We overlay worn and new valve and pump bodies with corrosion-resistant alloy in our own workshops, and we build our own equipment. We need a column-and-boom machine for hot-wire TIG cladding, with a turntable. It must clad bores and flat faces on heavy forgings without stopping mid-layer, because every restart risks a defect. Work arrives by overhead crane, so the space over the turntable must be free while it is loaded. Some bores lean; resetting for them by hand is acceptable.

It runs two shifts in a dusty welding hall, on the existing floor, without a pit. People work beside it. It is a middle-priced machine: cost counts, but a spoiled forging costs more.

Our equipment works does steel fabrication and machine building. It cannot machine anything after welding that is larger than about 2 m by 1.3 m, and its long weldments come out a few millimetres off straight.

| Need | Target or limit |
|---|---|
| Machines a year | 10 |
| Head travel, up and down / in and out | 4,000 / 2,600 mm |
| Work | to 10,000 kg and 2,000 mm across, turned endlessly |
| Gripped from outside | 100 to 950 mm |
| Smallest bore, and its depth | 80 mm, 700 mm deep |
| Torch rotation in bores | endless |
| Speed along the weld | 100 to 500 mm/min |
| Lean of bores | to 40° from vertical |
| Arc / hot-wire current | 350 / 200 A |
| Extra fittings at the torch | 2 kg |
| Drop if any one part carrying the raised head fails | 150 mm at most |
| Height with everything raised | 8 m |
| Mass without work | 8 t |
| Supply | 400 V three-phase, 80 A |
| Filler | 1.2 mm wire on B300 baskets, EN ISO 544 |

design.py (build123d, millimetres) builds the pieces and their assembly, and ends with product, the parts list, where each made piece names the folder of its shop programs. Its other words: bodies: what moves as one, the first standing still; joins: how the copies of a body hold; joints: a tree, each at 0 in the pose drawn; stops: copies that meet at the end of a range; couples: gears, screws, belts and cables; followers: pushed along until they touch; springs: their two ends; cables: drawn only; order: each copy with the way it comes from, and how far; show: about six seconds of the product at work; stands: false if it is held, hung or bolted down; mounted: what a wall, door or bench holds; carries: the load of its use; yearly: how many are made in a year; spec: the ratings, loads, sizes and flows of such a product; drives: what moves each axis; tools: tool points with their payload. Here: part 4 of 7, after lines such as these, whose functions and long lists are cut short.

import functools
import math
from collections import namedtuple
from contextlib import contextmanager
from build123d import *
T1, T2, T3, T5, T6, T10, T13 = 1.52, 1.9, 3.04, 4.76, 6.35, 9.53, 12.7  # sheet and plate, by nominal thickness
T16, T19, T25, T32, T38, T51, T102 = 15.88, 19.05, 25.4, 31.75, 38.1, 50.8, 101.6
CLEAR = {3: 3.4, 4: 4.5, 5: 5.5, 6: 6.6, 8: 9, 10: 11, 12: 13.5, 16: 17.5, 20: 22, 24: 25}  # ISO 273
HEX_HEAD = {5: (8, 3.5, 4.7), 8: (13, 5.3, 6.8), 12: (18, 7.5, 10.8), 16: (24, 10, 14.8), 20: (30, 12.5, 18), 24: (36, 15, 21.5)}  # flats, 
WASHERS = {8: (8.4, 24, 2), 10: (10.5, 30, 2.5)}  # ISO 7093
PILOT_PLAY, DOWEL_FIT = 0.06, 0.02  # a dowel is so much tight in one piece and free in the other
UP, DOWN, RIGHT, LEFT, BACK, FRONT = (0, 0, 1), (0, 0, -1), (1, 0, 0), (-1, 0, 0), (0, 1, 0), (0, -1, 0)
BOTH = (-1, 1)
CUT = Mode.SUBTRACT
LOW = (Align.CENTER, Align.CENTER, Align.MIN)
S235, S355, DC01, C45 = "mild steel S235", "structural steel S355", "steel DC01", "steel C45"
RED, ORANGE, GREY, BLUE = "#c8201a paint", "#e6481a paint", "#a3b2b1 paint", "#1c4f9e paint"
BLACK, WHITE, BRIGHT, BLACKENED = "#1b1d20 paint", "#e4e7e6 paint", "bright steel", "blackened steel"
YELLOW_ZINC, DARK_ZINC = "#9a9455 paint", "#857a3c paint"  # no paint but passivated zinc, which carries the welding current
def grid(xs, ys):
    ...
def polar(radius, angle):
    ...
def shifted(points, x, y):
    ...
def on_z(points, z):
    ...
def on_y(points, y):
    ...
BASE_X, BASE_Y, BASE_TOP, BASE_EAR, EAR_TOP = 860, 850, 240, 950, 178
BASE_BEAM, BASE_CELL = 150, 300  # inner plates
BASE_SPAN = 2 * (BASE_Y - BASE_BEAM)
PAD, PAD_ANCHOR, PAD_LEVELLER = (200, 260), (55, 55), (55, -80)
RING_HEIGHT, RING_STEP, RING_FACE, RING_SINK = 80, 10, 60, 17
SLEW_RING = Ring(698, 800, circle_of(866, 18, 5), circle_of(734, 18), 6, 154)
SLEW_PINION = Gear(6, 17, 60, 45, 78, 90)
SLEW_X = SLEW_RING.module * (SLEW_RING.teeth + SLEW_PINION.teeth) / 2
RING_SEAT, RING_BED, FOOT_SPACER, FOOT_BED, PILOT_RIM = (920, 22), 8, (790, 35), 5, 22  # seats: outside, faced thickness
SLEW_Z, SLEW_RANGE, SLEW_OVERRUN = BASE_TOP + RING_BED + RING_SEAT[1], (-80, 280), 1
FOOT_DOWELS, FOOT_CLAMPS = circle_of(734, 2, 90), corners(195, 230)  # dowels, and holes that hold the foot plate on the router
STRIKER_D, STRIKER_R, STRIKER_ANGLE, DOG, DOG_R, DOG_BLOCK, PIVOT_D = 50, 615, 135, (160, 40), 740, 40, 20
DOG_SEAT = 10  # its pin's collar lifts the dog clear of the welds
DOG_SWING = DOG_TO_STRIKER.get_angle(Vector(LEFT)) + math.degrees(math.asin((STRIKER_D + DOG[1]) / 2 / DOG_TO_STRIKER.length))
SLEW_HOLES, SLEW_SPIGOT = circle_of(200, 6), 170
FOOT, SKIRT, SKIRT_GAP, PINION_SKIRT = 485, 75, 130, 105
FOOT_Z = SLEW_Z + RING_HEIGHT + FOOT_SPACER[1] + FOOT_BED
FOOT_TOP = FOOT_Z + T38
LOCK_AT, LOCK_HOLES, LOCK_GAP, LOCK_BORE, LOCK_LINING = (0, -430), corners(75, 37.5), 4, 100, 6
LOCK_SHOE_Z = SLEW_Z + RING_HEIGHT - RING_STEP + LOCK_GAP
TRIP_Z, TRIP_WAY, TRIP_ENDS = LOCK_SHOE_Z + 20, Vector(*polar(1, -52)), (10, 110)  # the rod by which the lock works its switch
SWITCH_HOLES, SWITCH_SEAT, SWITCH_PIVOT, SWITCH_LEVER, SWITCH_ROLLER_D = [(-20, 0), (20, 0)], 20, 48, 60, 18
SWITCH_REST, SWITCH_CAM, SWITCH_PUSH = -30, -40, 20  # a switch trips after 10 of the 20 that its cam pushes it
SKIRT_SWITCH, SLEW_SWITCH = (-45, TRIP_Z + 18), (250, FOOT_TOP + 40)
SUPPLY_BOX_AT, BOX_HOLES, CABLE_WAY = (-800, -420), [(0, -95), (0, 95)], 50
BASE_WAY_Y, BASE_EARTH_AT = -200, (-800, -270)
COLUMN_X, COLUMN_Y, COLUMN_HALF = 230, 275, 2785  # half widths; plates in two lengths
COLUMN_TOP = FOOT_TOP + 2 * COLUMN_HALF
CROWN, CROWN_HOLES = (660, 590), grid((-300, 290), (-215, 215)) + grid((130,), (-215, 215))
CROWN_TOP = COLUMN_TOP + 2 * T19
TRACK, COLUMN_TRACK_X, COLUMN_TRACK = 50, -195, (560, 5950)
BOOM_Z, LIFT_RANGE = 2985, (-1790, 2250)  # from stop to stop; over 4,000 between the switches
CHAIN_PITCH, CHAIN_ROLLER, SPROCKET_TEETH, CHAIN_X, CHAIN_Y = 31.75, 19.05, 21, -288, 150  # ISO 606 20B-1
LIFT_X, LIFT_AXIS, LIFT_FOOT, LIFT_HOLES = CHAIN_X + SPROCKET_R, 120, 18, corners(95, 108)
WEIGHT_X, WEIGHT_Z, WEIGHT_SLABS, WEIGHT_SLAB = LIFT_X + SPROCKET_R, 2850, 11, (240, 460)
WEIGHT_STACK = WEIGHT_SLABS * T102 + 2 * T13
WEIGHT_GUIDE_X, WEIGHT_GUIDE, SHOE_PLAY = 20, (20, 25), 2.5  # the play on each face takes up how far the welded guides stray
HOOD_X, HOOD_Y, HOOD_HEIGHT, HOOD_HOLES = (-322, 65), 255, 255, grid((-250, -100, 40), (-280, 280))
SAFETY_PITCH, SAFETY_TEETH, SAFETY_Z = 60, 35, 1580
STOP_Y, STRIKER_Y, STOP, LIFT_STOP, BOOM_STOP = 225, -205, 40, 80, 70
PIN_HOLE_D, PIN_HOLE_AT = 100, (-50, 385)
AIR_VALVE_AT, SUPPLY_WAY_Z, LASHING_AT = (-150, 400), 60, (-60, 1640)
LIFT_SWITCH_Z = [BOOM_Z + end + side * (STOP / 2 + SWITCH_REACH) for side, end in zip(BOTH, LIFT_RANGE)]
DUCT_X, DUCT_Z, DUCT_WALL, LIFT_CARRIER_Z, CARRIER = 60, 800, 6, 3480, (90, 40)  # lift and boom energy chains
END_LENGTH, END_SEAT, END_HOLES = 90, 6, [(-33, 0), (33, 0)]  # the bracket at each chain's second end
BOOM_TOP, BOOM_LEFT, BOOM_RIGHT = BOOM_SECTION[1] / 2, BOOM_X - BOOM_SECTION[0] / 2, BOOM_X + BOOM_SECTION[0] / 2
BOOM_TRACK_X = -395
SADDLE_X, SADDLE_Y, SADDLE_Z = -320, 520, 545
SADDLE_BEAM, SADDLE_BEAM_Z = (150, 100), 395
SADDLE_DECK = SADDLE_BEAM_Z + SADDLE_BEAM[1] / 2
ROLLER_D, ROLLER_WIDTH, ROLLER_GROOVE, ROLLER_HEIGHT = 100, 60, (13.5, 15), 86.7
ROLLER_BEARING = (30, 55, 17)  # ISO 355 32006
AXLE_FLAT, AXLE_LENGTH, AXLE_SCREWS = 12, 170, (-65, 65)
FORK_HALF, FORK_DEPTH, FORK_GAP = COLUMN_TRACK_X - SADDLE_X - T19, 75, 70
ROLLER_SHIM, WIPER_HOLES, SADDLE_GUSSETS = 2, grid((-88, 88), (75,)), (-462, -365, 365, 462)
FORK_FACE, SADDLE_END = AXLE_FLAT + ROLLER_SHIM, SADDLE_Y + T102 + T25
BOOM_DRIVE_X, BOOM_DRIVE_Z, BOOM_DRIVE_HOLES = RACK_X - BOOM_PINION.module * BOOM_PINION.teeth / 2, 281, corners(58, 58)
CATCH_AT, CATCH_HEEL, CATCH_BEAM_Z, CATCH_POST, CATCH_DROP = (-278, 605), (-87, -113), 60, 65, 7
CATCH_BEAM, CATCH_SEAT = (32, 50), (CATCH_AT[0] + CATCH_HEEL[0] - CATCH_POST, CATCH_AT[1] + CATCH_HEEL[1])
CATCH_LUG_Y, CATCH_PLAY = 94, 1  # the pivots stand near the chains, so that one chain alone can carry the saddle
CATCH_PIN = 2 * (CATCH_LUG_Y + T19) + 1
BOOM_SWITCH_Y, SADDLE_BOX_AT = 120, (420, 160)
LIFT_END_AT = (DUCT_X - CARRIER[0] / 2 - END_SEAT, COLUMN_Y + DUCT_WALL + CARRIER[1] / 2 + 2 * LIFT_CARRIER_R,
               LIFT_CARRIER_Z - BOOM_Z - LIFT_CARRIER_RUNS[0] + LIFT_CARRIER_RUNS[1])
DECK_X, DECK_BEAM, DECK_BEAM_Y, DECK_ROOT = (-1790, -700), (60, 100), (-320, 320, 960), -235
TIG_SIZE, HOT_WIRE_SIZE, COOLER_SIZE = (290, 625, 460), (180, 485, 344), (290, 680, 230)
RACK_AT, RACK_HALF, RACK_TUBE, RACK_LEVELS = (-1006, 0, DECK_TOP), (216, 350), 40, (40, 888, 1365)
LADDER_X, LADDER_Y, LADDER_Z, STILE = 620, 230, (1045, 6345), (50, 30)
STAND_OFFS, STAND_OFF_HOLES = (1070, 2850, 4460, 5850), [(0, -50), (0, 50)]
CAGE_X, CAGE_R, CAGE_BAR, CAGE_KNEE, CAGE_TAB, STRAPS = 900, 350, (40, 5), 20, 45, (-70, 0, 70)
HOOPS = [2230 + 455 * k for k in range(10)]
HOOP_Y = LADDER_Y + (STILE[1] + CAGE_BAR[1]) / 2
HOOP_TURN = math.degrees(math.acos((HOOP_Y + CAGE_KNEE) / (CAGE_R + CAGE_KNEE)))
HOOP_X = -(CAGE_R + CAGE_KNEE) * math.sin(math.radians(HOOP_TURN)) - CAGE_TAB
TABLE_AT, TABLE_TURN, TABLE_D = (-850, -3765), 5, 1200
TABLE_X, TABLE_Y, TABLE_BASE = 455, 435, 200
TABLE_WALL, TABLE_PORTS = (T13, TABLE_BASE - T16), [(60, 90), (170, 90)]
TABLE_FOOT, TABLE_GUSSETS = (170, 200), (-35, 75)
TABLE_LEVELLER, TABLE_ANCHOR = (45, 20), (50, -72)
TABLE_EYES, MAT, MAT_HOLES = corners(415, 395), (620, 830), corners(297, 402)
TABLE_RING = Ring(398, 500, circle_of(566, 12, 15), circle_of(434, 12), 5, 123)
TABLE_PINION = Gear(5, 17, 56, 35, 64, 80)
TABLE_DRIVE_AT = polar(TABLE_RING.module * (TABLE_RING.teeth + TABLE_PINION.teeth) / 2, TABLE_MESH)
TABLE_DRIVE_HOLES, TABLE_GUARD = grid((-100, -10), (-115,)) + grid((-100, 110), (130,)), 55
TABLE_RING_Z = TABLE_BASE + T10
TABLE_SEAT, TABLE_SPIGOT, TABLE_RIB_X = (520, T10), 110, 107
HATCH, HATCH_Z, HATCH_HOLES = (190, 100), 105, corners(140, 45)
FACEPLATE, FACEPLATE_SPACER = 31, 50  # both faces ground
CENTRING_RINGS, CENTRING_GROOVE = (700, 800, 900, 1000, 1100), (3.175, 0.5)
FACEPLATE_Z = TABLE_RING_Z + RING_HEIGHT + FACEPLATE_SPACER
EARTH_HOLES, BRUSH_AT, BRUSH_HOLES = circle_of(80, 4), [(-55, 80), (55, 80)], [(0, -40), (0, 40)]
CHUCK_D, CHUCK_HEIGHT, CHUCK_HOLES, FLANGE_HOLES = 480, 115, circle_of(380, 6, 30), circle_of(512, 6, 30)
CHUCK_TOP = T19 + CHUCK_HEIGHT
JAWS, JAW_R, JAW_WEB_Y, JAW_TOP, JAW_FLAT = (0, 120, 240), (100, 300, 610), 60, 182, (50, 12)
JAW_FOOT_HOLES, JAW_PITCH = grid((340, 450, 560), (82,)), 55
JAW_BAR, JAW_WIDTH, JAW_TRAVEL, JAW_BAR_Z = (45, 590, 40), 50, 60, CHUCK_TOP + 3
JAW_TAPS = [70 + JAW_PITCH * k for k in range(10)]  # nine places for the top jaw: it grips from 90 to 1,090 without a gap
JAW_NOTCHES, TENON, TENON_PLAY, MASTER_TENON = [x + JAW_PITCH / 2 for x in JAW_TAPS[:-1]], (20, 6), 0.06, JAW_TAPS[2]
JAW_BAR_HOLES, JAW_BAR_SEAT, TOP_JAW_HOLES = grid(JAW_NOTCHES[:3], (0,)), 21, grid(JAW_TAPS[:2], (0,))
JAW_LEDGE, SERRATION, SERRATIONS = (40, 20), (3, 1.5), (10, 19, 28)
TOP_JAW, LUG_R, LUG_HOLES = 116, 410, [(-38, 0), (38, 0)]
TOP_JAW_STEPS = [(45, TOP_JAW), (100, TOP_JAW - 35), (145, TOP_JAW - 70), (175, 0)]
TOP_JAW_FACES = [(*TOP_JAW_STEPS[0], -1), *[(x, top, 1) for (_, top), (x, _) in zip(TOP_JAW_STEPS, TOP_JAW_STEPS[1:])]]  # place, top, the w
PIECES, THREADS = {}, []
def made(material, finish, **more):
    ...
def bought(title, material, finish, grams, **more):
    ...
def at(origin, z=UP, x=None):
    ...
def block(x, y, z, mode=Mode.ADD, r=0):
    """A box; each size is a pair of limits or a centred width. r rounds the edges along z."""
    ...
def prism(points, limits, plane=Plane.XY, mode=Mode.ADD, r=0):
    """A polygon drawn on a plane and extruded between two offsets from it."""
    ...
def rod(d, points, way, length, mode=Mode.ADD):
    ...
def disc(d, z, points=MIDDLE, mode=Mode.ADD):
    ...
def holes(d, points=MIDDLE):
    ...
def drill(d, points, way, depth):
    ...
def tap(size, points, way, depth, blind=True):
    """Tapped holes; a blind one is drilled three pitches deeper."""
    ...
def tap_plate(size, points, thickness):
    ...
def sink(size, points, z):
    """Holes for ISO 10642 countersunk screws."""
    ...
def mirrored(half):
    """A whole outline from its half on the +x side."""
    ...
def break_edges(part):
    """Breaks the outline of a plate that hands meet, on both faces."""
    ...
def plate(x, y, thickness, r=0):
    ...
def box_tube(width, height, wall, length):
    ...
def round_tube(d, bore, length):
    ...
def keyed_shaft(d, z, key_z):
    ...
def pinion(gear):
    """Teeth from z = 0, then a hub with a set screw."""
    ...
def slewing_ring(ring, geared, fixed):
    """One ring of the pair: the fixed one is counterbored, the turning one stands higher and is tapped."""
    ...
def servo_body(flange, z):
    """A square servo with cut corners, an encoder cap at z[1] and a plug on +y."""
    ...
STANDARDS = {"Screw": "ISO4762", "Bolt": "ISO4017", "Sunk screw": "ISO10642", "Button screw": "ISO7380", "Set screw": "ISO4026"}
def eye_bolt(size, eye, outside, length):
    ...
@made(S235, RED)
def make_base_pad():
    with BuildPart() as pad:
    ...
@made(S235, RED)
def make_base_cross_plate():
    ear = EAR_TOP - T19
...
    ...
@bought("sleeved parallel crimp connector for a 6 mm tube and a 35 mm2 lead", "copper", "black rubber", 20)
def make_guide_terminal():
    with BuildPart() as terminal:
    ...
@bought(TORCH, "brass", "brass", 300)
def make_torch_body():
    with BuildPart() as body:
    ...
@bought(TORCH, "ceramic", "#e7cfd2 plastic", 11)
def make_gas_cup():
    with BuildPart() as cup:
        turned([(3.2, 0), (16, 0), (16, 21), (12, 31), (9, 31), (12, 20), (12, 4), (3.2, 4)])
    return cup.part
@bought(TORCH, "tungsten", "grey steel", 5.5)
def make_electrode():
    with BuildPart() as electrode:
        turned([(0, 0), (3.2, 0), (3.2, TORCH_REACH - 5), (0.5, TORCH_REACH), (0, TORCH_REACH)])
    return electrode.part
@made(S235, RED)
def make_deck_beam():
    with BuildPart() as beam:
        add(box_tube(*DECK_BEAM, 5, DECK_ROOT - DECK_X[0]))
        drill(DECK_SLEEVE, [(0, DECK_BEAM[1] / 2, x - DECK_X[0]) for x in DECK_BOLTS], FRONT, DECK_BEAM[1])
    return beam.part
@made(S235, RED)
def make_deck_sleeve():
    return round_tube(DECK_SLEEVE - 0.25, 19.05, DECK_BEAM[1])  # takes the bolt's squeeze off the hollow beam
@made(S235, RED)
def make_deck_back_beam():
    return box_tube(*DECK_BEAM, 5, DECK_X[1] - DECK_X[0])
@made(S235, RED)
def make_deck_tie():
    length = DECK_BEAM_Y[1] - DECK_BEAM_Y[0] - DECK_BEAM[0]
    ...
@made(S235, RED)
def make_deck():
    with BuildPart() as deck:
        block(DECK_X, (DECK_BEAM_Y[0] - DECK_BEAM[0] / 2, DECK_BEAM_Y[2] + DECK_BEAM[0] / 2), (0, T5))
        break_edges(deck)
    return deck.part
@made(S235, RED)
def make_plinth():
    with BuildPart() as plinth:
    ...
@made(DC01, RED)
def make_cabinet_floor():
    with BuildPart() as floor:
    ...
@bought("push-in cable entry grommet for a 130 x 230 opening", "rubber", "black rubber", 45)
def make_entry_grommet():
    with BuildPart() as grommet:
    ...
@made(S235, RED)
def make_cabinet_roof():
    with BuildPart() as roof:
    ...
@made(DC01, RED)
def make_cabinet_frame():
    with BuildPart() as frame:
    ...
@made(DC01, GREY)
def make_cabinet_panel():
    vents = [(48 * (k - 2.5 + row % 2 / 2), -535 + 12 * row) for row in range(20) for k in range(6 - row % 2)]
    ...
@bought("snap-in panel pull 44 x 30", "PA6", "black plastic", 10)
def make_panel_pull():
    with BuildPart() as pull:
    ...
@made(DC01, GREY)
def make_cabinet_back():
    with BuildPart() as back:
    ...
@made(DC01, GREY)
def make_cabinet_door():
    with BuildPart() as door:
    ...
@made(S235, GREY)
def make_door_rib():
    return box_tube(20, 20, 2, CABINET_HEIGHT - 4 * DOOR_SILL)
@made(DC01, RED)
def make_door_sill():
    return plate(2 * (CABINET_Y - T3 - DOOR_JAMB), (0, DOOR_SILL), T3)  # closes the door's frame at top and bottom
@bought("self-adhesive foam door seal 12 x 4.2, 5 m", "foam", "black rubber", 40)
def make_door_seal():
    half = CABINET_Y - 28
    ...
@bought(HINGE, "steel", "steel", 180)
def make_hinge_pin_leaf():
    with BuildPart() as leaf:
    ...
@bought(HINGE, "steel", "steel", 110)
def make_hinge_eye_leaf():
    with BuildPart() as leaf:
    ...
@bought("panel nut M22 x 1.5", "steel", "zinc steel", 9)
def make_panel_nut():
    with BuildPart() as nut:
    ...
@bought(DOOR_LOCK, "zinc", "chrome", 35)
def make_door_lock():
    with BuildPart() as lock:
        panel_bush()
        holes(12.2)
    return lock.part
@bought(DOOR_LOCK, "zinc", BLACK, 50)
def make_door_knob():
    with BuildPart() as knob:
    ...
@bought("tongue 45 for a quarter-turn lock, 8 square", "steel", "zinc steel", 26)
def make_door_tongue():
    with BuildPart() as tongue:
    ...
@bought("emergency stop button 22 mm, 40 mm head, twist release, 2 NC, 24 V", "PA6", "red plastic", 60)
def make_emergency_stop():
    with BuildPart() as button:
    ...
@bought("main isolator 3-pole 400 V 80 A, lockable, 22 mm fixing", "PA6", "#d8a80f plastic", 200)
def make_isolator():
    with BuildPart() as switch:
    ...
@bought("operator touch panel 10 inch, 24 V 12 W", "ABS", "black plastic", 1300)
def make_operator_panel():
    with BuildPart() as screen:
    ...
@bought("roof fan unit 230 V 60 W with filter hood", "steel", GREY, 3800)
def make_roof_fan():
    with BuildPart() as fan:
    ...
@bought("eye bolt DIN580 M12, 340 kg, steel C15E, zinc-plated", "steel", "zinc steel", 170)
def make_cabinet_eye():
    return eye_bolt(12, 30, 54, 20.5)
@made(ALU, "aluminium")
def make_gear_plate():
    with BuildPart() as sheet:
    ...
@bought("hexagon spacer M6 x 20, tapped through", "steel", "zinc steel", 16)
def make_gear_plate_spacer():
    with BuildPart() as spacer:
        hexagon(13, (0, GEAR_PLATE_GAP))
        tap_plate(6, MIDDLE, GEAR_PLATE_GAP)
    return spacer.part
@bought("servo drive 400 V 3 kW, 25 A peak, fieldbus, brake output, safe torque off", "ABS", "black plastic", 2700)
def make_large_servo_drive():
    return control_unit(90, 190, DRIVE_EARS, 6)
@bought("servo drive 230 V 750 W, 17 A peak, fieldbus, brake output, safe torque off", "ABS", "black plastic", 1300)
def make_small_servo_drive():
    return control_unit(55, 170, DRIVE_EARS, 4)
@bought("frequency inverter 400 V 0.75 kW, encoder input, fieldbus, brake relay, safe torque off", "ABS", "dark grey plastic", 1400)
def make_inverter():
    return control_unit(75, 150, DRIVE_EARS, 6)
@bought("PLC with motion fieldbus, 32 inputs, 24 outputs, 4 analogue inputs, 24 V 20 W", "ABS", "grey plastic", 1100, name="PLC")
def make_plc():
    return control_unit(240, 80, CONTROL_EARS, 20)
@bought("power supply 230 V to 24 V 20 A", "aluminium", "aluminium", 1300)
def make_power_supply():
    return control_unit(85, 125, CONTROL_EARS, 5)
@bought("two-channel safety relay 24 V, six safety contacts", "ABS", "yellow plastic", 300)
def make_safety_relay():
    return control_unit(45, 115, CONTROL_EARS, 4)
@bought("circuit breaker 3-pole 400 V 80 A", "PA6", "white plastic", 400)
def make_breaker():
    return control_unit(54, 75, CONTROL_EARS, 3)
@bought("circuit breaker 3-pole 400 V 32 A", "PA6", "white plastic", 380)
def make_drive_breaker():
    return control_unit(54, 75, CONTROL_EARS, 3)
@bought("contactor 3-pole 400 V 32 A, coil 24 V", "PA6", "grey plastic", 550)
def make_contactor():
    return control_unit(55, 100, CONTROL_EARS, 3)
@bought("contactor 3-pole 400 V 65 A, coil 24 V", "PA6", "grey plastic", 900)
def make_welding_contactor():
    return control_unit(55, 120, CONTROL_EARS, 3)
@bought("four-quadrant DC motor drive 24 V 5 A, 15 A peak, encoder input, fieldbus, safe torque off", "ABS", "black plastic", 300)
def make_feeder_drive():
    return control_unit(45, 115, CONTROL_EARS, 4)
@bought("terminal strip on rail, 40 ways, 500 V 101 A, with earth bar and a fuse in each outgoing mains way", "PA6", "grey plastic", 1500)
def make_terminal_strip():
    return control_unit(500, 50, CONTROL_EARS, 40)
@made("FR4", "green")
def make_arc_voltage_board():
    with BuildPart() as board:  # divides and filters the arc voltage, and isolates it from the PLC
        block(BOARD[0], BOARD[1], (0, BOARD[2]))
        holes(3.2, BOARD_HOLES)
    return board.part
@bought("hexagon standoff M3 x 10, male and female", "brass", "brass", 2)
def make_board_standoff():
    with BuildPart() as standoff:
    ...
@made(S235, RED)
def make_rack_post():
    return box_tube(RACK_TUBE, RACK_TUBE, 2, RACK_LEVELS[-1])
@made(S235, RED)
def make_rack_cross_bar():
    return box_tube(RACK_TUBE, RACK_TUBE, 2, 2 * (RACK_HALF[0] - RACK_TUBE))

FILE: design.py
@made(S235, RED)
def make_rack_side_bar():
    return box_tube(RACK_TUBE, RACK_TUBE, 2, 2 * (RACK_HALF[1] - RACK_TUBE))


@made(DC01, RED)
def make_rack_shelf():
    return plate(2 * (RACK_HALF[0] - RACK_TUBE) - 10, 2 * RACK_HALF[1], T3, r=4)


def source_screws(width, height):
    return grid((24 - width / 2, width / 2 - 24), (0.5 * height + 9, 0.88 * height - 9))


def welding_source(width, depth, height):
    with BuildPart() as source:
        prism(mirrored([(width / 2, 0), (width / 2, height)]), depth, Plane.XZ, r=18)
        block(width - 30, (-depth / 2, 8 - depth / 2), (0.5 * height, 0.88 * height), CUT)
        rod(34, on_y(grid((-width / 3, width / 3), (0.36 * height,)), -depth / 2), FRONT, 14)  # welding sockets
        with Locations(*[(0, -depth / 2, height * (0.06 + 0.04 * k)) for k in range(5)]):
            Box(width - 70, 10, 6, mode=CUT)
        block(30, 0.6 * depth, (height, height + 40))  # handle
        block(30, 0.5 * depth, (height, height + 24), CUT)
        tap(4, on_y(source_screws(width, height), 8 - depth / 2), BACK, 8)
    return source.part


def source_panel(width, depth, height):
    with BuildPart() as panel:
        block(width - 30, (2 - depth / 2, 8 - depth / 2), (0.5 * height, 0.88 * height))
        rod(36, [(0, 2 - depth / 2, 0.62 * height)], FRONT, 18)
        with Locations(*[(side * width / 6, 2 - depth / 2, 0.8 * height) for side in BOTH]):
            Box(width / 5, 4, 26, mode=CUT)  # displays
        drill(CLEAR[4], on_y(source_screws(width, height), -depth / 2), BACK, 8)
    return panel.part


TIG = "DC TIG source 500 A, 400 V 32 A, with gas valve and flow monitor"
HOT_WIRE = "hot-wire source 220 A, 230 V 16 A"


@bought(TIG, "steel", RED, 39000, name="TIG source")
def make_tig_source():
    return welding_source(*TIG_SIZE)


@bought(TIG, "ABS", "#3f5c5c plastic", 300, name="TIG panel")
def make_tig_panel():
    return source_panel(*TIG_SIZE)


@bought(HOT_WIRE, "steel", RED, 17000)
def make_hot_wire_source():
    return welding_source(*HOT_WIRE_SIZE)


@bought(HOT_WIRE, "ABS", "#3f5c5c plastic", 140)
def make_hot_wire_panel():
    return source_panel(*HOT_WIRE_SIZE)


@bought("torch cooler 400 V 0.5 kW with flow and temperature monitor", "steel", BLACK, 19000)
def make_cooler():
    width, depth, height = COOLER_SIZE
    with BuildPart() as cooler:
        block(width, depth, (0, height), r=15)
        block(90, (-depth / 2, 60 - depth / 2), (110, height - 15), CUT)
        disc(50, (110, 185), [(0, 30 - depth / 2)])  # filler
        block((-115, -95), (-depth / 2, 4 - depth / 2), (25, 140), CUT)  # sight glass
    return cooler.part


@bought("arc ignition filter and gas monitor box, 24 V", "steel", WHITE, 3500)
def make_ignition_box():
    with BuildPart() as box:
        block(80, 260, (0, 345), r=6)
        block(40, (-130, -126), (160, 330), CUT)
    return box.part


@bought("water chiller 230 V 4 kVA", "steel", "#8a4a48 paint", 85000)
def make_chiller():
    with BuildPart() as chiller:
        block(500, 480, (0, 1030), r=15)
        for z in ((60, 400), (520, 960)):
            block(400, (-240, -234), z, CUT)
        disc(380, (1020, 1030), mode=CUT)
    return chiller.part


# ---------------------------------------------------------------- ladder

@made(S235, RED)
def make_stile():
    return box_tube(*STILE, 2.5, LADDER_Z[1] - LADDER_Z[0])


@made(S235, RED)
def make_rung():
    return round_tube(25, 20, 2 * LADDER_Y - STILE[1])


@made(S235, RED)
def make_stand_off():
    return box_tube(STILE[1], STILE[0], 2.5, LADDER_X - STILE[0] / 2 - COLUMN_X - T6)


@made(S235, RED)
def make_stand_off_foot():
    with BuildPart() as foot:
        block(50, 140, (0, T6), r=6)
        holes(CLEAR[12], STAND_OFF_HOLES)
    return foot.part


@made(S235, RED)
def make_cage_hoop():
    with BuildPart() as hoop:
        with BuildSketch():
            with BuildLine():
                last = Line((HOOP_X, -HOOP_Y), (HOOP_X + CAGE_TAB, -HOOP_Y))
                for radius, angle in ((CAGE_KNEE, -HOOP_TURN), (CAGE_R, 180 + 2 * HOOP_TURN), (CAGE_KNEE, -HOOP_TURN)):
                    last = JernArc(last @ 1, last % 1, radius, angle)
                Line(last @ 1, (HOOP_X, HOOP_Y))
            trace(line_width=CAGE_BAR[1])
        extrude(amount=CAGE_BAR[0] / 2, both=True)
    return hoop.part


@made(S235, RED)
def make_cage_strap():
    return plate(CAGE_BAR[1], CAGE_BAR[0], HOOPS[-1] - HOOPS[0] + CAGE_BAR[0])


# ---------------------------------------------------------------- turntable

@made(S235, RED)
def make_table_foot():
    with BuildPart() as foot:
        block(*TABLE_FOOT, (0, T13), r=8)
        holes(26, [TABLE_ANCHOR])
        tap_plate(12, [TABLE_LEVELLER], T13)
    return foot.part


@made(S235, RED)
def make_table_front():
    return plate(2 * TABLE_X, TABLE_WALL, T13)


@made(S235, RED)
def make_table_back():
    with BuildPart() as back:  # its hatch leads to the earth brushes and the motor's plug
        block(2 * TABLE_X, TABLE_WALL, (0, T13))
        block(HATCH[0], (HATCH_Z - HATCH[1] / 2, HATCH_Z + HATCH[1] / 2), (0, T13), CUT, r=25)
        tap_plate(6, shifted(HATCH_HOLES, 0, HATCH_Z), T13)
    return back.part


@made(DC01, RED)
def make_table_hatch():
    with BuildPart() as hatch:
        block(HATCH[0] + 120, HATCH[1] + 24, (0, T3), r=6)
        holes(CLEAR[6], HATCH_HOLES)
    return hatch.part


@made(S235, RED)
def make_table_rib():
    with BuildPart() as rib:  # under the ring's seat, with a window for cables and a hand
        block(2 * (TABLE_Y - T13), TABLE_WALL, (0, T13))
        block(380, (60, 145), (0, T13), CUT, r=25)
        holes(30, [(y, TABLE_WALL[1]) for x, y in TABLE_RING.inner_holes if abs(x - TABLE_RIB_X) < T13])  # clear of the tips of the ring's screws
    return rib.part


@made(S235, RED)
def make_table_side():
    with BuildPart() as side:
        block(2 * (TABLE_Y - T13), TABLE_WALL, (0, T13))
        holes(CABLE_WAY, TABLE_PORTS)  # cable ways
    return side.part


@made(S235, RED)
def make_table_gusset():
    with BuildPart() as gusset:
        prism([(0, 0), (78, 0), (78, 12), (14, 95), (0, 95)], (0, T13))
    return gusset.part


@made(S235, RED)
def make_table_top():
    with BuildPart() as top:
        block(2 * TABLE_X + 12, 2 * TABLE_Y + 12, (0, T16), r=5)
        break_edges(top)
        with Locations(*BRUSH_AT):
            Box(48, 56, 3 * T16, mode=CUT)
        holes(TABLE_SPIGOT + PILOT_PLAY, [TABLE_DRIVE_AT])
        tap_plate(10, shifted(TABLE_DRIVE_HOLES, *TABLE_DRIVE_AT), T16)
        tap_plate(16, TABLE_EYES + TABLE_RING.inner_holes, T16)
        tap_plate(6, MAT_HOLES + [p for place in BRUSH_AT for p in shifted(BRUSH_HOLES, *place)], T16)
    return top.part


@made(S235, RED)
def make_table_ring_seat():
    with BuildPart() as seat:  # faced after welding, in one set-up with the drive's bore
        faced_seat(TABLE_SEAT, TABLE_RING.bore, T13, TABLE_RING.inner_holes)
    return seat.part


@made(S235, BLACK)
def make_table_ring_plate():
    with BuildPart() as mat:
        block(*MAT, (0, T10), r=4)
        holes(TABLE_SEAT[0] + 20)
        holes(100, [TABLE_DRIVE_AT])
        holes(CLEAR[6], MAT_HOLES)
    return mat.part


@made(DC01, BLACK)
def make_table_pinion_guard():
    return pinion_guard(TABLE_GUARD, 89, T3, FACEPLATE_Z - TABLE_RING_Z - 6)


@bought("eye bolt DIN580 M16, 700 kg, steel C15E, zinc-plated", "steel", "zinc steel", 270)
def make_table_eye():
    return eye_bolt(16, 35, 63, 27)


TABLE_BEARING = "slewing ring 500, four-point balls, sealed, external gear module 5 x 123"


@bought(TABLE_BEARING, "steel", BLACKENED, 36000)
def make_table_inner_ring():
    return slewing_ring(TABLE_RING, geared=False, fixed=True)


@bought(TABLE_BEARING, "steel", BLACKENED, 50000)
def make_table_outer_ring():
    return slewing_ring(TABLE_RING, geared=True, fixed=False)


TABLE_DRIVE = "servo gear motor 1.5 kW 400 V 1500 rpm with absolute encoder, helical and worm reducer 100:1, 600 N m"
TABLE_PINION_TOP = TABLE_RING_Z + RING_STEP + RING_FACE - 2


@bought(TABLE_DRIVE, "cast iron", BLUE, 34000)
def make_table_gear_motor():
    with BuildPart() as unit:  # hangs under z = 0, its motor toward -y
        disc(TABLE_SPIGOT, (0, 4))
        block((-115, 124), (-130, 145), (-14, 0), r=12)
        disc(200, (-140, 0))
        block((10, 124), 230, (-135, -14), r=15)
        rod(115, [(66, -115, -80)], FRONT, 110)
        with BuildPart(mode=Mode.PRIVATE) as motor:
            servo_body(130, (0, 210))
        add(at((66, -225, -80), FRONT, UP) * motor.part)
        disc(TABLE_PINION.bore + 0.2, (-100, 4), mode=CUT)
        holes(CLEAR[10], TABLE_DRIVE_HOLES)
    return unit.part


@bought(TABLE_DRIVE, "steel", BRIGHT, 1400)
def make_table_shaft():
    end = TABLE_PINION_TOP - TABLE_WALL[1]
    with BuildPart() as shaft:
        keyed_shaft(TABLE_PINION.bore, (-99.9, end), (end - 70, end - 4))
    return shaft.part


@made(C45, BLACKENED)
def make_table_pinion():
    return pinion(TABLE_PINION)


@bought("insulated earth brush holder with sprung copper-graphite brush 32 x 40, 300 A", "brass", "brass", 900)
def make_earth_brush():
    height = FACEPLATE_Z - T10 - TABLE_WALL[1]
    with BuildPart() as brush:  # goes in from below, with room to drop out above the floor
        block(56, 100, (-8, 0), r=6)
        block(44, 52, (-22, height - 12))
        block(32, 40, (0, height - 0.03))
        holes(CLEAR[6], BRUSH_HOLES)
    return brush.part


@made("copper", "copper")
def make_earth_disc():
    with BuildPart() as earth:
        disc(250, (0, T10))
        holes(CLEAR[10], EARTH_HOLES)
    return earth.part


@made(S235, BLACK)
def make_faceplate_spacer():
    with BuildPart() as spacer:
        disc(620, (0, FACEPLATE_SPACER))
        holes(TABLE_RING.race + 10)
        holes(CLEAR[16], TABLE_RING.outer_holes)
    return spacer.part


def round_the_table(points, start=0):
    return [tuple(Vector(*p).rotate(Axis.Z, angle + start))[:2] for angle in JAWS for p in points]


@made(S235, YELLOW_ZINC)
def make_faceplate():
    with BuildPart() as face:
        disc(TABLE_D, (0, FACEPLATE))
        break_edges(face)
        width, depth = CENTRING_GROOVE
        with BuildSketch(Plane.XZ), Locations(*[(d / 2, FACEPLATE) for d in CENTRING_RINGS]):
            Rectangle(width, 2 * depth)
        revolve(mode=CUT)
        holes(CLEAR[16], TABLE_RING.outer_holes)
        disc(25, (FACEPLATE - RING_SINK, FACEPLATE), TABLE_RING.outer_holes, CUT)
        tap_plate(12, round_the_table(JAW_FOOT_HOLES + [(x, -y) for x, y in JAW_FOOT_HOLES]), FACEPLATE)
        tap_plate(10, FLANGE_HOLES + EARTH_HOLES + round_the_table([(LUG_R, u) for u, _ in LUG_HOLES], 60), FACEPLATE)
    return face.part


@made(S235, BLACKENED)
def make_chuck_flange():
    with BuildPart() as flange:
        disc(540, (0, T19))
        holes(200)
        sink(10, FLANGE_HOLES, T19)
        with Locations(*[at(p, DOWN) for p in on_z(CHUCK_HOLES, 0)]):
            CounterSinkHole(CLEAR[12] / 2, 1.12 * 12, counter_sink_angle=90)
    return flange.part


CHUCK = "three-jaw scroll chuck 480, self-locking scroll on rack-toothed master jaws"
SCROLL_LEAD, SCROLL_RATIO, KEY_ANGLE, KEY_Z = 12, 6, 300, 42


def master_jaw_section(play=0):
    return mirrored([(25 + play, CHUCK_HEIGHT + 3), (25 + play, 100 + play), (33 + play, 100 + play), (33 + play, 85 - play)])


@bought(CHUCK, "steel", DARK_ZINC, 105000)
def make_chuck_body():
    with BuildPart() as body:
        disc(CHUCK_D, (0, CHUCK_HEIGHT))
        chamfer(body.edges().group_by(Axis.Z)[-1], 3)
        with BuildSketch(Plane.XY.offset(60)):  # room of the scroll
            Circle(200.1)
            Circle(99.9, mode=CUT)
        extrude(amount=25, mode=CUT)
        holes(160)
        for angle in JAWS:
            prism(master_jaw_section(0.1), (0, CHUCK_D), Plane.YZ.rotated((0, 0, angle)), CUT)
        drill(36.2, [(*polar(150, KEY_ANGLE), KEY_Z)], (*polar(1, KEY_ANGLE), 0), 100)
        tap(12, on_z(CHUCK_HOLES, 0), UP, 26)
    return body.part


@bought(CHUCK, "steel", "steel", 16000)
def make_chuck_scroll():
    with BuildPart() as scroll:
        disc(400, (60.2, 84.8))
        holes(200)
    return scroll.part


@bought(CHUCK, "steel", BLACKENED, 600)
def make_chuck_pinion():
    with BuildPart() as key:
        disc(36, (150.1, CHUCK_D / 2 - 3))
        block(17, 17, (CHUCK_D / 2 - 25, CHUCK_D / 2), CUT)  # square for the chuck key
    return key.part


@bought(CHUCK, "steel", BLACKENED, 2200)
def make_master_jaw():
    with BuildPart() as jaw:
        prism(master_jaw_section(), (85, CHUCK_D / 2), Plane.YZ)
        with Locations((MASTER_TENON, 0, CHUCK_HEIGHT + 3)):
            Box(TENON[0] - TENON_PLAY, JAW_WIDTH, TENON[1] - 0.5, align=LOW)
        tap(12, on_z(JAW_BAR_HOLES, CHUCK_HEIGHT + 3), DOWN, 24)
    return jaw.part


@made("alloy steel 42CrMo4", BLACKENED)
def make_jaw_bar():
    inner, outer, height = JAW_BAR
    with BuildPart() as bar:  # the grip passes by tenons: the master jaw's from below, the top jaw's in one of the notches
        block((inner, outer), JAW_WIDTH, (0, height))
        with Locations((MASTER_TENON, 0, 0), *[(x, 0, height) for x in JAW_NOTCHES]):
            Box(TENON[0], JAW_WIDTH, 2 * TENON[1], mode=CUT)
        holes(CLEAR[12], JAW_BAR_HOLES)
        disc(19, (JAW_BAR_SEAT, height), JAW_BAR_HOLES, CUT)
        tap_plate(12, grid(JAW_TAPS, (0,)), height)
    return bar.part


@made(C45, DARK_ZINC)
def make_top_jaw():
    with BuildPart() as jaw:
        for (start, height), (end, _) in zip(TOP_JAW_STEPS, TOP_JAW_STEPS[1:]):
            block((start, end), T51, (0, height))
        with Locations((JAW_NOTCHES[0], 0, 0)):
            Box(TENON[0] - TENON_PLAY, T51, 2 * (TENON[1] - 0.5))
        with Locations(*[(x, 0, top - drop) for x, top, _ in TOP_JAW_FACES for drop in SERRATIONS]):
            Box(2 * SERRATION[1], T51, SERRATION[0], align=LOW, mode=CUT)
        holes(CLEAR[12], TOP_JAW_HOLES)
        disc(21, (30, TOP_JAW), TOP_JAW_HOLES, CUT)
    return jaw.part


@made(S235, BLACK)
def make_jaw_foot():
    with BuildPart() as foot:
        block(JAW_R[1:], (JAW_WEB_Y - 12, JAW_WEB_Y - 12 + JAW_FLAT[0]), (0, JAW_FLAT[1]))
        holes(CLEAR[12], JAW_FOOT_HOLES)
    return foot.part


@made(S235, BLACK)
def make_jaw_web():
    nose, heel, end = JAW_R
    low, high = JAW_FLAT[1], JAW_TOP - JAW_FLAT[1]
    with BuildPart() as web:
        prism([(heel, low), (end, low), (end, high), (nose, high), (nose, CHUCK_TOP + 4), (heel, CHUCK_TOP + 4)], (0, T13))
    return web.part


@made(S235, BRIGHT)
def make_jaw_strip():
    return plate((JAW_R[0], JAW_R[2] + 5), JAW_FLAT[0], JAW_FLAT[1])


@made(S235, BLACK)
def make_jaw_ledge():
    return plate(JAW_R[1:], *JAW_LEDGE)  # the jaw bar's outer half slides on two of these


@made(S355, BLACKENED)
def make_table_lug():
    with BuildPart() as lug:  # drawn on its side
        block(100, (0, 20), (0, T25))
        block(52, (0, 87), (0, T25), r=18)
        holes(28, [(0, T19 + KEY_Z)])  # in line with the chuck's socket: the long key passes through it and is turned beyond the rim
        drill(CLEAR[10], [(x, 20, T25 / 2) for x, _ in LUG_HOLES], FRONT, 20)
    return lug.part


@bought("workpiece: forged body with a bored boss", "steel", "grey steel", 141000, prop=True)
def make_workpiece():
    with BuildPart() as work:
        prism([(-320, -230), (150, -230), (200, 230), (-60, 230)], (0, 95), r=12)
        fillet(work.edges().group_by(Axis.Z)[-1], 8)
        disc(200, (95, 185), [(15, 20)])
        chamfer(work.edges().group_by(Axis.Z)[-1], 4)
        holes(70, [(15, 20)])
    return work.part

# ---------------------------------------------------------------- assembly, in the order in which it is built

class Plan:
    """Where each copy lies, which body carries it, what joins it and when it goes in."""

    def __init__(self):
        self.places, self.bodies, self.joins, self.order = {}, {}, [], []
        self.joints, self.couples, self.stops, self.followers = [], [], [], []
        self.steps, self.body, self.frame = self.order, "ground", Location()

    def on(self, body=None, frame=None):
        self.body, self.frame = body or self.body, self.frame if frame is None else frame

    def point(self, p):
        return [round(v, 3) for v in (self.frame * Pos(*p)).position]

    def way(self, d):
        return [round(v, 6) for v in (self.frame * Pos(*d)).position - self.frame.position]

    def copy(self, name, place, body=None):
        self.places.setdefault(name, []).append(self.frame * (place if isinstance(place, Location) else Pos(*place)))
        copy = f"{name}-{len(self.places[name])}"
        self.bodies.setdefault(body or self.body, []).append(copy)
        return copy

    def step(self, copies, come, travel):
        if isinstance(come, list):
            how = {"path": [self.way(move) for move in come]}
        else:
            how = {"in_place": come} if isinstance(come, str) else {"from": self.way(come), "travel": travel}
        self.steps.append({"put": copies, **(how if self.steps else {})})

    def join(self, copies, how, others):
        self.joins += [[copy, other, how] for copy in copies for other in others]

    def put(self, name, places=(0, 0, 0), come=UP, travel=300, singly=False, **joins):
        copies = [self.copy(name, place) for place in (places if isinstance(places, list) else [places])]
        for some in [[copy] for copy in copies] if singly else [copies]:
            self.step(some, come, travel)
        for how, others in joins.items():
            self.join(copies, how, others)
        return copies

    def unit(self, parts, come=UP, travel=300):
        """The (piece, place, body) parts of one bought unit, put in together."""
        copies = [self.copy(*part) for part in parts]
        self.step(copies, come, travel)
        return copies

    def screws(self, size, length, points, head=UP, kind="Screw", singly=False, room=2):
        name = f"{kind} M{size}x{length}"
        PIECES[name] = {"bought": f"{STANDARDS[kind]} M{size}x{length}", "finish": BLACKENED}
        return self.put(name, [Location(Plane(p, z_dir=head)) for p in points], head, length + room, singly)

    def nuts(self, size, points, way, come=None, travel=60, **joins):
        PIECES[f"Nut M{size}"] = {"bought": f"ISO4032 M{size}"}
        return self.put(f"Nut M{size}", [at(p, way) for p in points], come or way, travel, **joins)

    def locked_nuts(self, size, points, way):
        for k in (0, 1):
            self.nuts(size, [Vector(p) + Vector(way) * k * HEX_HEAD[size][2] for p in points], way)

    def washed_screws(self, size, length, points, head):
        PIECES[f"Washer M{size}"] = {"bought": f"large washer ISO 7093 for M{size}", "material": "steel", "finish": "zinc steel"}
        self.put(f"Washer M{size}", [at(p, head) for p in points], head, 20)
        self.screws(size, length, [Vector(p) + Vector(head) * WASHERS[size][2] for p in points], head)

    def dowels(self, d, length, points, come, tight_in):
        """Upright dowels with their lower ends at these points."""
        PIECES[f"Dowel {d}x{length}"] = {"bought": f"ISO2338 {d}x{length}"}
        self.put(f"Dowel {d}x{length}", points, come, length + 2, press=tight_in)

    def bushes(self, name, points, way, wall):
        self.put(name, [at(p, way) for p in points], way, 100, press=wall)

    def earth(self, point, way, part):
        self.put("Earth stud", at(point, way), way, 40, weld=part)

    def joint(self, name, kind, on, origin, axis, moves=None, **more):
        self.joints.append({"name": name, "type": kind, "on": on, "moves": moves or name, "at": self.point(origin), "axis": self.way(axis), **more})

    def couple(self, follows, drive, between, **more):
        self.couples.append({"follows": follows, "drive": drive, **({"between": between} if between else {}), **more})

    def stop(self, joint, value, one, other):
        self.stops.append({"joint": joint, "at": value, "between": [one, other]})

    @contextmanager
    def inside(self, place):
        outer, self.frame = self.frame, self.frame * place
        yield
        self.frame = outer

    @contextmanager
    def group(self, name, come=UP, travel=300):
        """What is built aside and then put in as one."""
        outer, self.steps = self.steps, []
        yield
        self.order.append({"group": name, "steps": self.steps})
        self.steps = outer
        self.step(["@" + name], come, travel)


plan = Plan()
ORIGIN = (0, 0, 0)


def handed(x, y, thickness, sx, sy):
    """A flat plate with its x and y along these signs, turned over where that needs it."""
    return at((x, y, 0), UP, (sx, 0, 0)) if sx == sy else at((x, y, thickness), DOWN, (sx, 0, 0))


def fit_switch(name, place, cam, rest=SWITCH_REST, swing=(-35, 0), **follows):
    with plan.inside(place):
        plan.unit([("Limit switch", ORIGIN), ("Switch lever", Pos(SWITCH_PIVOT, 0, 0) * Rot(0, 0, rest), name)], travel=40)
        plan.screws(5, 30, on_z(SWITCH_HOLES, SWITCH_SEAT))
        plan.joint(name, "hinge", plan.body, (SWITCH_PIVOT, 0, 15), UP, range=swing)
        plan.followers.append({"joint": name, "between": [*plan.bodies[name], cam], **(follows or {"toward": 1})})


def fit_box(name, place):
    with plan.inside(place):
        plan.put(name, travel=60)
        plan.screws(6, 12, on_z(BOX_HOLES, 4))


def fit_bearing(name, place, come, shaft, housing, shaft_body, rings=("inner", "outer"), travel=90):
    inner, outer = plan.unit([(f"{name} {rings[0]}", place, shaft_body), (f"{name} {rings[1]}", place)], come, travel)
    plan.join([inner], "press", shaft)
    plan.join([outer], "press", housing)
    return inner


def fit_pinion(name, gear, place):
    """Slides it onto its keyed shaft and tightens the set screw."""
    body = plan.body
    plan.on(name.lower())
    with plan.inside(place):
        plan.put(name, come=DOWN, travel=gear.length + 5)
        plan.screws(8, 10, [(0, gear.bore / 2 + 10, (gear.face + gear.length) / 2)], BACK, "Set screw")
    plan.on(body)


def fit_carrier(name, section, place, side=1, screw=(6, 10)):
    with plan.inside(place):
        plan.put(name, come="threaded")  # fed in link by link
        plan.screws(*screw, on_y(tab_holes(section), side * (section[1] / 2 - 3)), (0, -side, 0))


def fit_carrier_end(name, place, wall):
    with plan.inside(place):
        plan.put(name, travel=50)
        plan.screws(6, 2 * int((wall + END_SEAT - 0.2) / 2), on_z(END_HOLES, -wall), DOWN)


def build_base():
    pads = [handed(sx * (BASE_EAR - PAD[0] / 2), sy * (BASE_Y - PAD[1] / 2), T19, sx, sy) for sy, sx in grid(BOTH, BOTH)]
    tops = plan.put("Base top", [Pos(0, 0, BASE_TOP - T19) * Rot(0, 0, a) for a in (0, 180)], singly=True)
    plan.join(tops[:1], "weld", tops[1:])
    webs = plan.put("Base web", [at((x, 0, T19), RIGHT) for x in (BASE_X - T13, BASE_CELL, -BASE_CELL - T13, -BASE_X)], DOWN)
    plan.join(webs[:2], "weld", tops[:1])
    plan.join(webs[2:], "weld", tops[1:])
    for web, x in zip(webs[2:], (-BASE_CELL - T13, -BASE_X)):
        plan.bushes("Cable bush", [(x, BASE_WAY_Y, BASE_TOP / 2)], LEFT, [web])
    plan.put("Base rib", [at((0, y, T19), FRONT) for y in (-BASE_CELL, BASE_CELL + T13)], DOWN, weld=tops + webs[1:3])
    inner = plan.put("Base cross plate", [at((0, y, T19), FRONT) for y in (-BASE_SPAN / 2, BASE_SPAN / 2 + T13)], DOWN, weld=tops + webs)
    outer = plan.put("Base cross plate", [at((0, y, T19), FRONT) for y in (T13 - BASE_Y, BASE_Y)], DOWN, weld=tops)
    for k in (0, 1):
        plan.put("Base pad", pads[2 * k:2 * k + 2], DOWN, weld=[inner[k], outer[k]])
    plan.put("Slew cam", Rot(0, 0, SLEW_RANGE[0]) * Pos(DECK_X[1] + 18, SLEW_SWITCH[0], BASE_TOP), weld=tops[:1])
    plan.earth((*BASE_EARTH_AT, BASE_TOP), UP, tops[1:])
    with plan.inside(Rot(0, 0, STRIKER_ANGLE + SLEW_RANGE[0]) * Pos(DOG_R, 0, BASE_TOP)):
        plan.put("Dog pin", weld=tops[:1])
        blocks = plan.put("Dog block", [Rot(0, 0, side * DOG_SWING) * Pos(-60, -side * (DOG[1] + DOG_BLOCK) / 2) for side in BOTH], weld=tops[:1])
        dog, = plan.unit([("Stop dog", (0, 0, DOG_SEAT), "stop dog")])
        plan.washed_screws(10, 20, [(0, 0, DOG_SEAT + T19 + 1)], UP)
        plan.joint("stop dog", "hinge", "ground", (0, 0, DOG_SEAT + T19 / 2), UP, range=[-DOG_SWING, DOG_SWING])
        plan.followers.append({"joint": "stop dog", "between": [dog, "Slew striker-1"], "pushed": True})
        for side, stop in zip(BOTH, blocks):  # there it stops the column, just past each end of the controller's range
            plan.stop("stop dog", side * DOG_SWING, dog, stop)
    bed = plan.put("Ring bed", (0, 0, BASE_TOP), "poured", glue=tops)
    plan.put("Ring seat", (0, 0, BASE_TOP + RING_BED), glue=bed)  # levelled in the wet resin; the ring's screws are tightened once it has set
    plan.screws(16, 50, [(*tuple((pad * Pos(*PAD_LEVELLER)).position)[:2], 50) for pad in pads], kind="Bolt")
    plan.put("Anchor", [(*tuple((pad * Pos(*PAD_ANCHOR)).position)[:2], 0) for pad in pads])
    plan.unit([("Slew outer ring", (0, 0, SLEW_Z)), ("Slew inner ring", (0, 0, SLEW_Z), "column")])
    plan.screws(16, 100, on_z(SLEW_RING.outer_holes, SLEW_Z + RING_HEIGHT - RING_STEP - RING_SINK))
    fit_box("Junction box", Pos(*SUPPLY_BOX_AT, BASE_TOP))
    plan.put("Pendant", (-640, -640, BASE_TOP), rests=tops[1:])
    plan.joint("slew", "hinge", "ground", (0, 0, SLEW_Z + RING_HEIGHT / 2), UP, "column", range=SLEW_RANGE)


def build_column():
    plan.on("column", Location())
    spacer = plan.put("Foot spacer", at((0, 0, FOOT_Z - FOOT_BED), DOWN))
    with plan.group("column weldment"):
        foot = plan.put("Foot plate", (0, 0, FOOT_Z))
        plan.put("Slew striker", (*polar(STRIKER_R, STRIKER_ANGLE), 0), DOWN, weld=foot)
        plan.put("Skirt", [Rot(0, 0, a) * at((0, T10 - FOOT, FOOT_Z), FRONT) for a in (0, 180)], DOWN, weld=foot)
        plan.put("Side skirt", at((-FOOT, 0, FOOT_Z), RIGHT), DOWN, weld=foot)
        plan.put("Short skirt", [at((FOOT - T10, side * (FOOT - T10 + SKIRT_GAP) / 2, FOOT_Z), RIGHT) for side in BOTH], DOWN, weld=foot)
        plan.put("Pinion skirt", at((FOOT + PINION_SKIRT, 0, FOOT_Z), LEFT, DOWN), DOWN, weld=foot)
        levels, lefts, faces = {"lower": FOOT_TOP, "upper": FOOT_TOP + COLUMN_HALF}, [], []
        for level, z in levels.items():
            lefts += plan.put(f"Column {level} left", at((-COLUMN_X, 0, z), RIGHT))
            faces += plan.put(f"Column {level} face", [at((0, y, z), FRONT) for y in (T13 - COLUMN_Y, COLUMN_Y)], RIGHT, 600, weld=lefts[-1:])
        for k, side in enumerate(BOTH):
            plan.put("Weight guide", (WEIGHT_GUIDE_X, side * (COLUMN_Y - T13 - WEIGHT_GUIDE[1] / 2), FOOT_TOP + 50), RIGHT, 700, weld=faces[k::2])
            plan.put("Column track", (COLUMN_TRACK_X, side * (COLUMN_Y + TRACK / 2), COLUMN_TRACK[0]), (0, side, 0), weld=faces[k::2])
        rights = [plan.put(f"Column {level} right", at((COLUMN_X - T13, 0, z), RIGHT), RIGHT, 500, weld=faces[2 * k:2 * k + 2])[0]
                  for k, (level, z) in enumerate(levels.items())]
        lower, upper = [lefts[0], rights[0], *faces[:2]], [lefts[1], rights[1], *faces[2:]]
        plan.join(lower, "weld", foot)
        plan.joins += [[a, b, "weld"] for a, b in zip(lower, upper)]
        plan.put("Column flange", (0, 0, COLUMN_TOP), weld=upper)
        plan.put("Lashing lug", at((LASHING_AT[0], -COLUMN_Y, LASHING_AT[1]), LEFT, FRONT), FRONT, weld=faces[:1])
        plan.put("Column duct", (DUCT_X, COLUMN_Y, DUCT_Z), BACK, weld=faces[1::2])
        for k, (side, end) in enumerate(zip(BOTH, LIFT_RANGE)):
            plan.put("Safety rack", at((-COLUMN_X, T19 / 2, SAFETY_Z + k * SAFETY_TEETH * SAFETY_PITCH), FRONT), LEFT, weld=lefts[k:])
            stop = plan.put("Lift stop", at((-COLUMN_X, STOP_Y, BOOM_Z + end + side * (SADDLE_Z + LIFT_STOP / 2)), LEFT), LEFT, weld=[lefts[k]])
            plan.stop("lift", end, "Saddle plate-1", *stop)
    plan.dowels(12, 60, on_z(FOOT_DOWELS, FOOT_TOP - 62), UP, foot)
    plan.put("Foot bed", (0, 0, FOOT_Z - FOOT_BED), "poured", glue=spacer + foot)  # with the column plumbed on shims
    plan.screws(16, 110, on_z(SLEW_RING.inner_holes, FOOT_TOP), kind="Bolt", singly=True)
    plan.bushes("Cable bush", [(-COLUMN_X, 0, FOOT_TOP + SUPPLY_WAY_Z)], LEFT, lefts[:1])
    for side, face in zip(BOTH, faces):
        plan.bushes("Column plug", [(PIN_HOLE_AT[0], side * COLUMN_Y, FOOT_TOP + PIN_HOLE_AT[1])], (0, side, 0), [face])
    with plan.group("slew drive"):
        plan.unit([("Slew gear motor", (SLEW_X, 0, FOOT_TOP)), ("Slew shaft", (SLEW_X, 0, FOOT_TOP), "slew pinion")])
        fit_pinion("Slew pinion", SLEW_PINION, Pos(SLEW_X, 0, SLEW_Z + 2))
    plan.screws(12, 40, on_z(shifted(SLEW_HOLES, SLEW_X, 0), FOOT_TOP + 16), kind="Bolt", singly=True)
    plan.joint("slew pinion", "hinge", "column", (SLEW_X, 0, FOOT_TOP), UP)
    plan.couple("slew pinion", "slew", ["Slew pinion-1", "Slew outer ring-1"], ratio=SLEW_RING.teeth / SLEW_PINION.teeth)
    _, shoe, lining = plan.unit([("Lock cylinder", (*LOCK_AT, FOOT_TOP)), ("Lock rod", (*LOCK_AT, FOOT_TOP), "slew lock"),
                                 ("Lock lining", (*LOCK_AT, LOCK_SHOE_Z), "slew lock")])
    plan.join([lining], "glue", [shoe])
    plan.screws(12, 40, on_z(shifted(LOCK_HOLES, *LOCK_AT), FOOT_TOP + 16))
    plan.joint("slew lock", "slide", "column", (*LOCK_AT, FOOT_TOP + 90), UP, range=[-LOCK_GAP, 25 - LOCK_GAP])
    fit_box("Air valve", at((COLUMN_X, AIR_VALVE_AT[0], FOOT_TOP + AIR_VALVE_AT[1]), RIGHT))
    plan.on("slew lock")
    trip, = plan.put("Trip rod", at(TRIP_WAY * TRIP_ENDS[1] + (*LOCK_AT, TRIP_Z), TRIP_WAY), tuple(TRIP_WAY), 110)
    plan.on("column")
    fit_switch("lock switch", at((SKIRT_SWITCH[0], -FOOT, SKIRT_SWITCH[1]), FRONT), trip, swing=(-10, 30))
    for side, z, name in zip(BOTH, LIFT_SWITCH_Z, ("lower switch", "upper switch")):
        fit_switch(name, at((-COLUMN_X, STRIKER_Y + side * SWITCH_CAM, z), LEFT, (0, 0, -side)), "Lift striker-1")


def build_lift():
    rods = grid((WEIGHT_X,), (-CHAIN_Y, CHAIN_Y))
    plan.on("counterweight")
    with plan.group("counterweight stack", travel=3300):
        plan.put("Weight shoe", (WEIGHT_X, 0, WEIGHT_Z + T102))
        plan.put("Weight slab", (WEIGHT_X, 0, WEIGHT_Z), DOWN)
        plan.put("Weight slab", [(WEIGHT_X, 0, WEIGHT_Z + T13 + k * T102) for k in range(1, WEIGHT_SLABS - 1)], singly=True)
        plan.put("Weight shoe", (WEIGHT_X, 0, WEIGHT_Z + WEIGHT_STACK - T102 - T13))
        plan.put("Weight slab", (WEIGHT_X, 0, WEIGHT_Z + WEIGHT_STACK - T102))
        plan.put("Weight anchor", on_z(rods, WEIGHT_Z + WEIGHT_STACK), travel=1200)
        plan.locked_nuts(24, on_z(rods, WEIGHT_Z), DOWN)
    plan.on("column")
    plan.put("Crown plate", (0, 0, CROWN_TOP - T19))
    plan.screws(16, 40, on_z(CROWN_HOLES, CROWN_TOP), kind="Bolt")
    axis = CROWN_TOP + LIFT_AXIS
    plan.unit([("Lift gearbox", (LIFT_X, 0, CROWN_TOP)), ("Lift motor", at((LIFT_X + 505, 0, axis), RIGHT)),
               ("Lift shaft", at((LIFT_X, 0, axis), BACK), "sprockets")])
    plan.screws(16, 35, on_z(shifted(LIFT_HOLES, LIFT_X, 0), CROWN_TOP + LIFT_FOOT))
    plan.on("sprockets")
    for side in BOTH:
        with plan.inside(at((LIFT_X, side * CHAIN_Y, axis), (0, -side, 0))):
            plan.put("Lift sprocket", come=DOWN)
            plan.screws(8, 10, [(-35, 0, 28)], LEFT, "Set screw")
    plan.on("column")
    with plan.group("hood weldment"):
        hood = plan.put("Hood", (0, 0, CROWN_TOP + HOOD_HEIGHT - T3))
        plan.put("Hood end", at((HOOD_X[0] - T3, 0, CROWN_TOP), RIGHT), LEFT, weld=hood)
    plan.screws(6, 16, on_z(HOOD_HOLES, CROWN_TOP + T3))
    plan.joint("lift", "slide", "column", (COLUMN_TRACK_X, 0, BOOM_Z), UP, "saddle", range=LIFT_RANGE,
               after={"slew": 90, "vertical": 700, "tilt": 45})  # to reach its lower stop, the lance must be clear of table and floor
    plan.joint("sprockets", "hinge", "column", (LIFT_X, 0, axis), BACK)
    plan.joint("counterweight", "slide", "column", (WEIGHT_X, 0, WEIGHT_Z + WEIGHT_STACK / 2), UP)
    plan.couple("sprockets", "lift", None, ratio=360 / (SPROCKET_TEETH * CHAIN_PITCH), cable=True)  # by two roller chains
    plan.couple("counterweight", "lift", None, ratio=-1, cable=True)


def fit_rollers(forks, joint, tracks, covers=("Track wiper", "Track wiper")):
    axle = at(ORIGIN, RIGHT, DOWN)
    for k, fork in enumerate(forks):
        name = f"{joint} roller {k + 1}"
        with plan.inside(fork):
            with plan.group(name + " set", travel=120):
                shaft = plan.put("Roller axle", axle)
                plan.on(name)
                roller = plan.put("Roller", axle, RIGHT, 130)
                for side in BOTH:
                    seat = at((side * (ROLLER_WIDTH / 2 - ROLLER_BEARING[2]), 0, 0), (side, 0, 0))
                    fit_bearing("Roller bearing", seat, (side, 0, 0), shaft, roller, "saddle", ("cone", "cup"))
                plan.on("saddle")
                for side in BOTH:
                    plan.put("Roller spacer", at((side * ROLLER_WIDTH / 2, 0, 0), (side, 0, 0)), (side, 0, 0), 70)
            plan.put("Roller shim", [at((x, AXLE_FLAT, 0), BACK) for x in AXLE_SCREWS], travel=120)
            plan.screws(12, 100, [(x, FORK_FACE + FORK_DEPTH, 0) for x in AXLE_SCREWS], BACK)
            thickness, length = (T25, 40) if covers[k // 2] == "Stop plate" else (T6, 20)
            plan.put(covers[k // 2], (0, 0, T102 / 2), BACK, 200)
            plan.screws(10, length, on_z(WIPER_HOLES, T102 / 2 + thickness))
            plan.joint(name, "hinge", "saddle", ORIGIN, RIGHT)
            plan.couple(name, joint, [*roller, tracks[k // 2]], friction=True)


def build_saddle():
    face, beam_x = SADDLE_X + T19, SADDLE_X - SADDLE_BEAM[0] / 2
    lift_forks = [at((COLUMN_TRACK_X, sy * (COLUMN_Y + ROLLER_HEIGHT), sz * (SADDLE_Z - T102 / 2)), (0, 0, sz), (sy * sz, 0, 0)) for sy, sz in grid(BOTH, BOTH)]
    boom_forks = [at((BOOM_TRACK_X, sy * (SADDLE_Y + T102 / 2), sz * (BOOM_TOP + ROLLER_HEIGHT)), (0, sy, 0), (-sy * sz, 0, 0)) for sz, sy in grid(BOTH, BOTH)]
    pivot_x, pivot_z = CATCH_AT

    def either_side(y):
        return [at((pivot_x, v, pivot_z), FRONT) for v in (-y, y + T19)]

    plan.on("saddle", Pos(0, 0, BOOM_Z))
    with plan.group("saddle weldment", LEFT, 900):
        saddle = plan.put("Saddle plate", at((SADDLE_X, 0, 0), RIGHT))
        for k, sz in enumerate(BOTH):
            beam = plan.put("Saddle beam", at((beam_x, SADDLE_Y - T10, sz * SADDLE_BEAM_Z), FRONT), LEFT, weld=saddle)
            for sy, fork in zip(BOTH, boom_forks[2 * k:]):
                cap = plan.put("Saddle beam cap", at((beam_x, sy * (SADDLE_Y - T10), sz * SADDLE_BEAM_Z), (0, sy, 0)), (0, sy, 0), weld=beam + saddle)
                plan.put("Roller fork", fork, (0, sy, 0), weld=cap + saddle)
            plan.put("Saddle gusset", [at((SADDLE_X, y - sz * T19 / 2, sz * SADDLE_DECK), (0, sz, 0), LEFT) for y in SADDLE_GUSSETS], LEFT, weld=beam + saddle)
        plan.put("Roller fork", lift_forks, RIGHT, weld=saddle)
        ribs = plan.put("Boom drive rib", [at((SADDLE_X, y, 0), FRONT) for y in (-150, 95)], LEFT, weld=saddle + beam)
        plan.put("Boom drive plate", (0, 0, BOOM_DRIVE_Z - T19), LEFT, weld=saddle + ribs)
        plan.put("Lift striker", at((face, STRIKER_Y, 0), RIGHT), RIGHT, weld=saddle)
        arm, chain_end = plan.put("Carrier arm", at((face, SADDLE_Y - 20, LIFT_END_AT[2]), RIGHT), RIGHT, weld=saddle), at(LIFT_END_AT, RIGHT, DOWN)
        plan.put("Carrier arm plate", chain_end * Pos(0, 0, -T6), RIGHT, weld=arm)
        fit_carrier_end("Lift carrier end", chain_end, T6)
        seat, post = plan.put("Catch seat", at((CATCH_SEAT[0] - T13, 0, SADDLE_DECK), RIGHT), weld=beam), at((CATCH_SEAT[0], 0, CATCH_SEAT[1]), RIGHT)
        plan.put("Catch post", post, weld=seat)
        plan.put("Catch spring", post, RIGHT)
        plan.put("Catch lug", either_side(CATCH_LUG_Y), weld=beam + saddle)
        plan.on("catch")
        with plan.group("catch weldment"):
            catch = plan.put("Catch", at((pivot_x, T19 / 2, pivot_z), FRONT))
            hanger = plan.put("Catch beam", (CHAIN_X, 0, pivot_z + CATCH_BEAM_Z), BACK, weld=catch)
            for side, place in zip(BOTH, either_side(CATCH_LUG_Y - CATCH_PLAY - T19)):
                plan.put("Catch arm", place, (0, side, 0), weld=hanger)
        plan.on("saddle")
        plan.put("Catch pin", at((pivot_x, 0, pivot_z), FRONT), FRONT)
        for side in BOTH:
            plan.washed_screws(10, 20, [(pivot_x, side * CATCH_PIN / 2, pivot_z)], (0, side, 0))
        plan.on("catch")
        with plan.inside(Pos(CHAIN_X, 0, pivot_z + CATCH_BEAM_Z)):
            plan.put("Saddle anchor", [(0, side * CHAIN_Y, CATCH_BEAM[1] / 2) for side in BOTH])
            plan.locked_nuts(16, [(0, side * CHAIN_Y, -CATCH_BEAM[1] / 2) for side in BOTH], DOWN)
        plan.on("saddle")
    plan.joint("catch", "hinge", "saddle", (pivot_x, 0, pivot_z), FRONT, range=[0, CATCH_DROP], holds_by="load")  # the chains' pull
    plan.stop("catch", 0, "Catch-1", "Catch post-1")
    plan.stop("catch", CATCH_DROP, "Catch-1", "Safety rack-1")
    fit_rollers(lift_forks, "lift", ["Column track-1", "Column track-2"])
    for side, name, cam in zip(BOTH, ("inner switch", "outer switch"), ("Boom cam-1", "Boom cam-2")):
        fit_switch(name, at((SADDLE_X, side * BOOM_SWITCH_Y, side * SWITCH_CAM), LEFT, (0, side, 0)), cam)
    fit_box("Junction box", at((face, *SADDLE_BOX_AT), RIGHT))
    plan.on("column")
    fit_carrier("Lift carrier", CARRIER, at((DUCT_X, COLUMN_Y + DUCT_WALL + CARRIER[1] / 2, LIFT_CARRIER_Z - BOOM_Z), RIGHT, DOWN), -1, (5, 8))
    return boom_forks
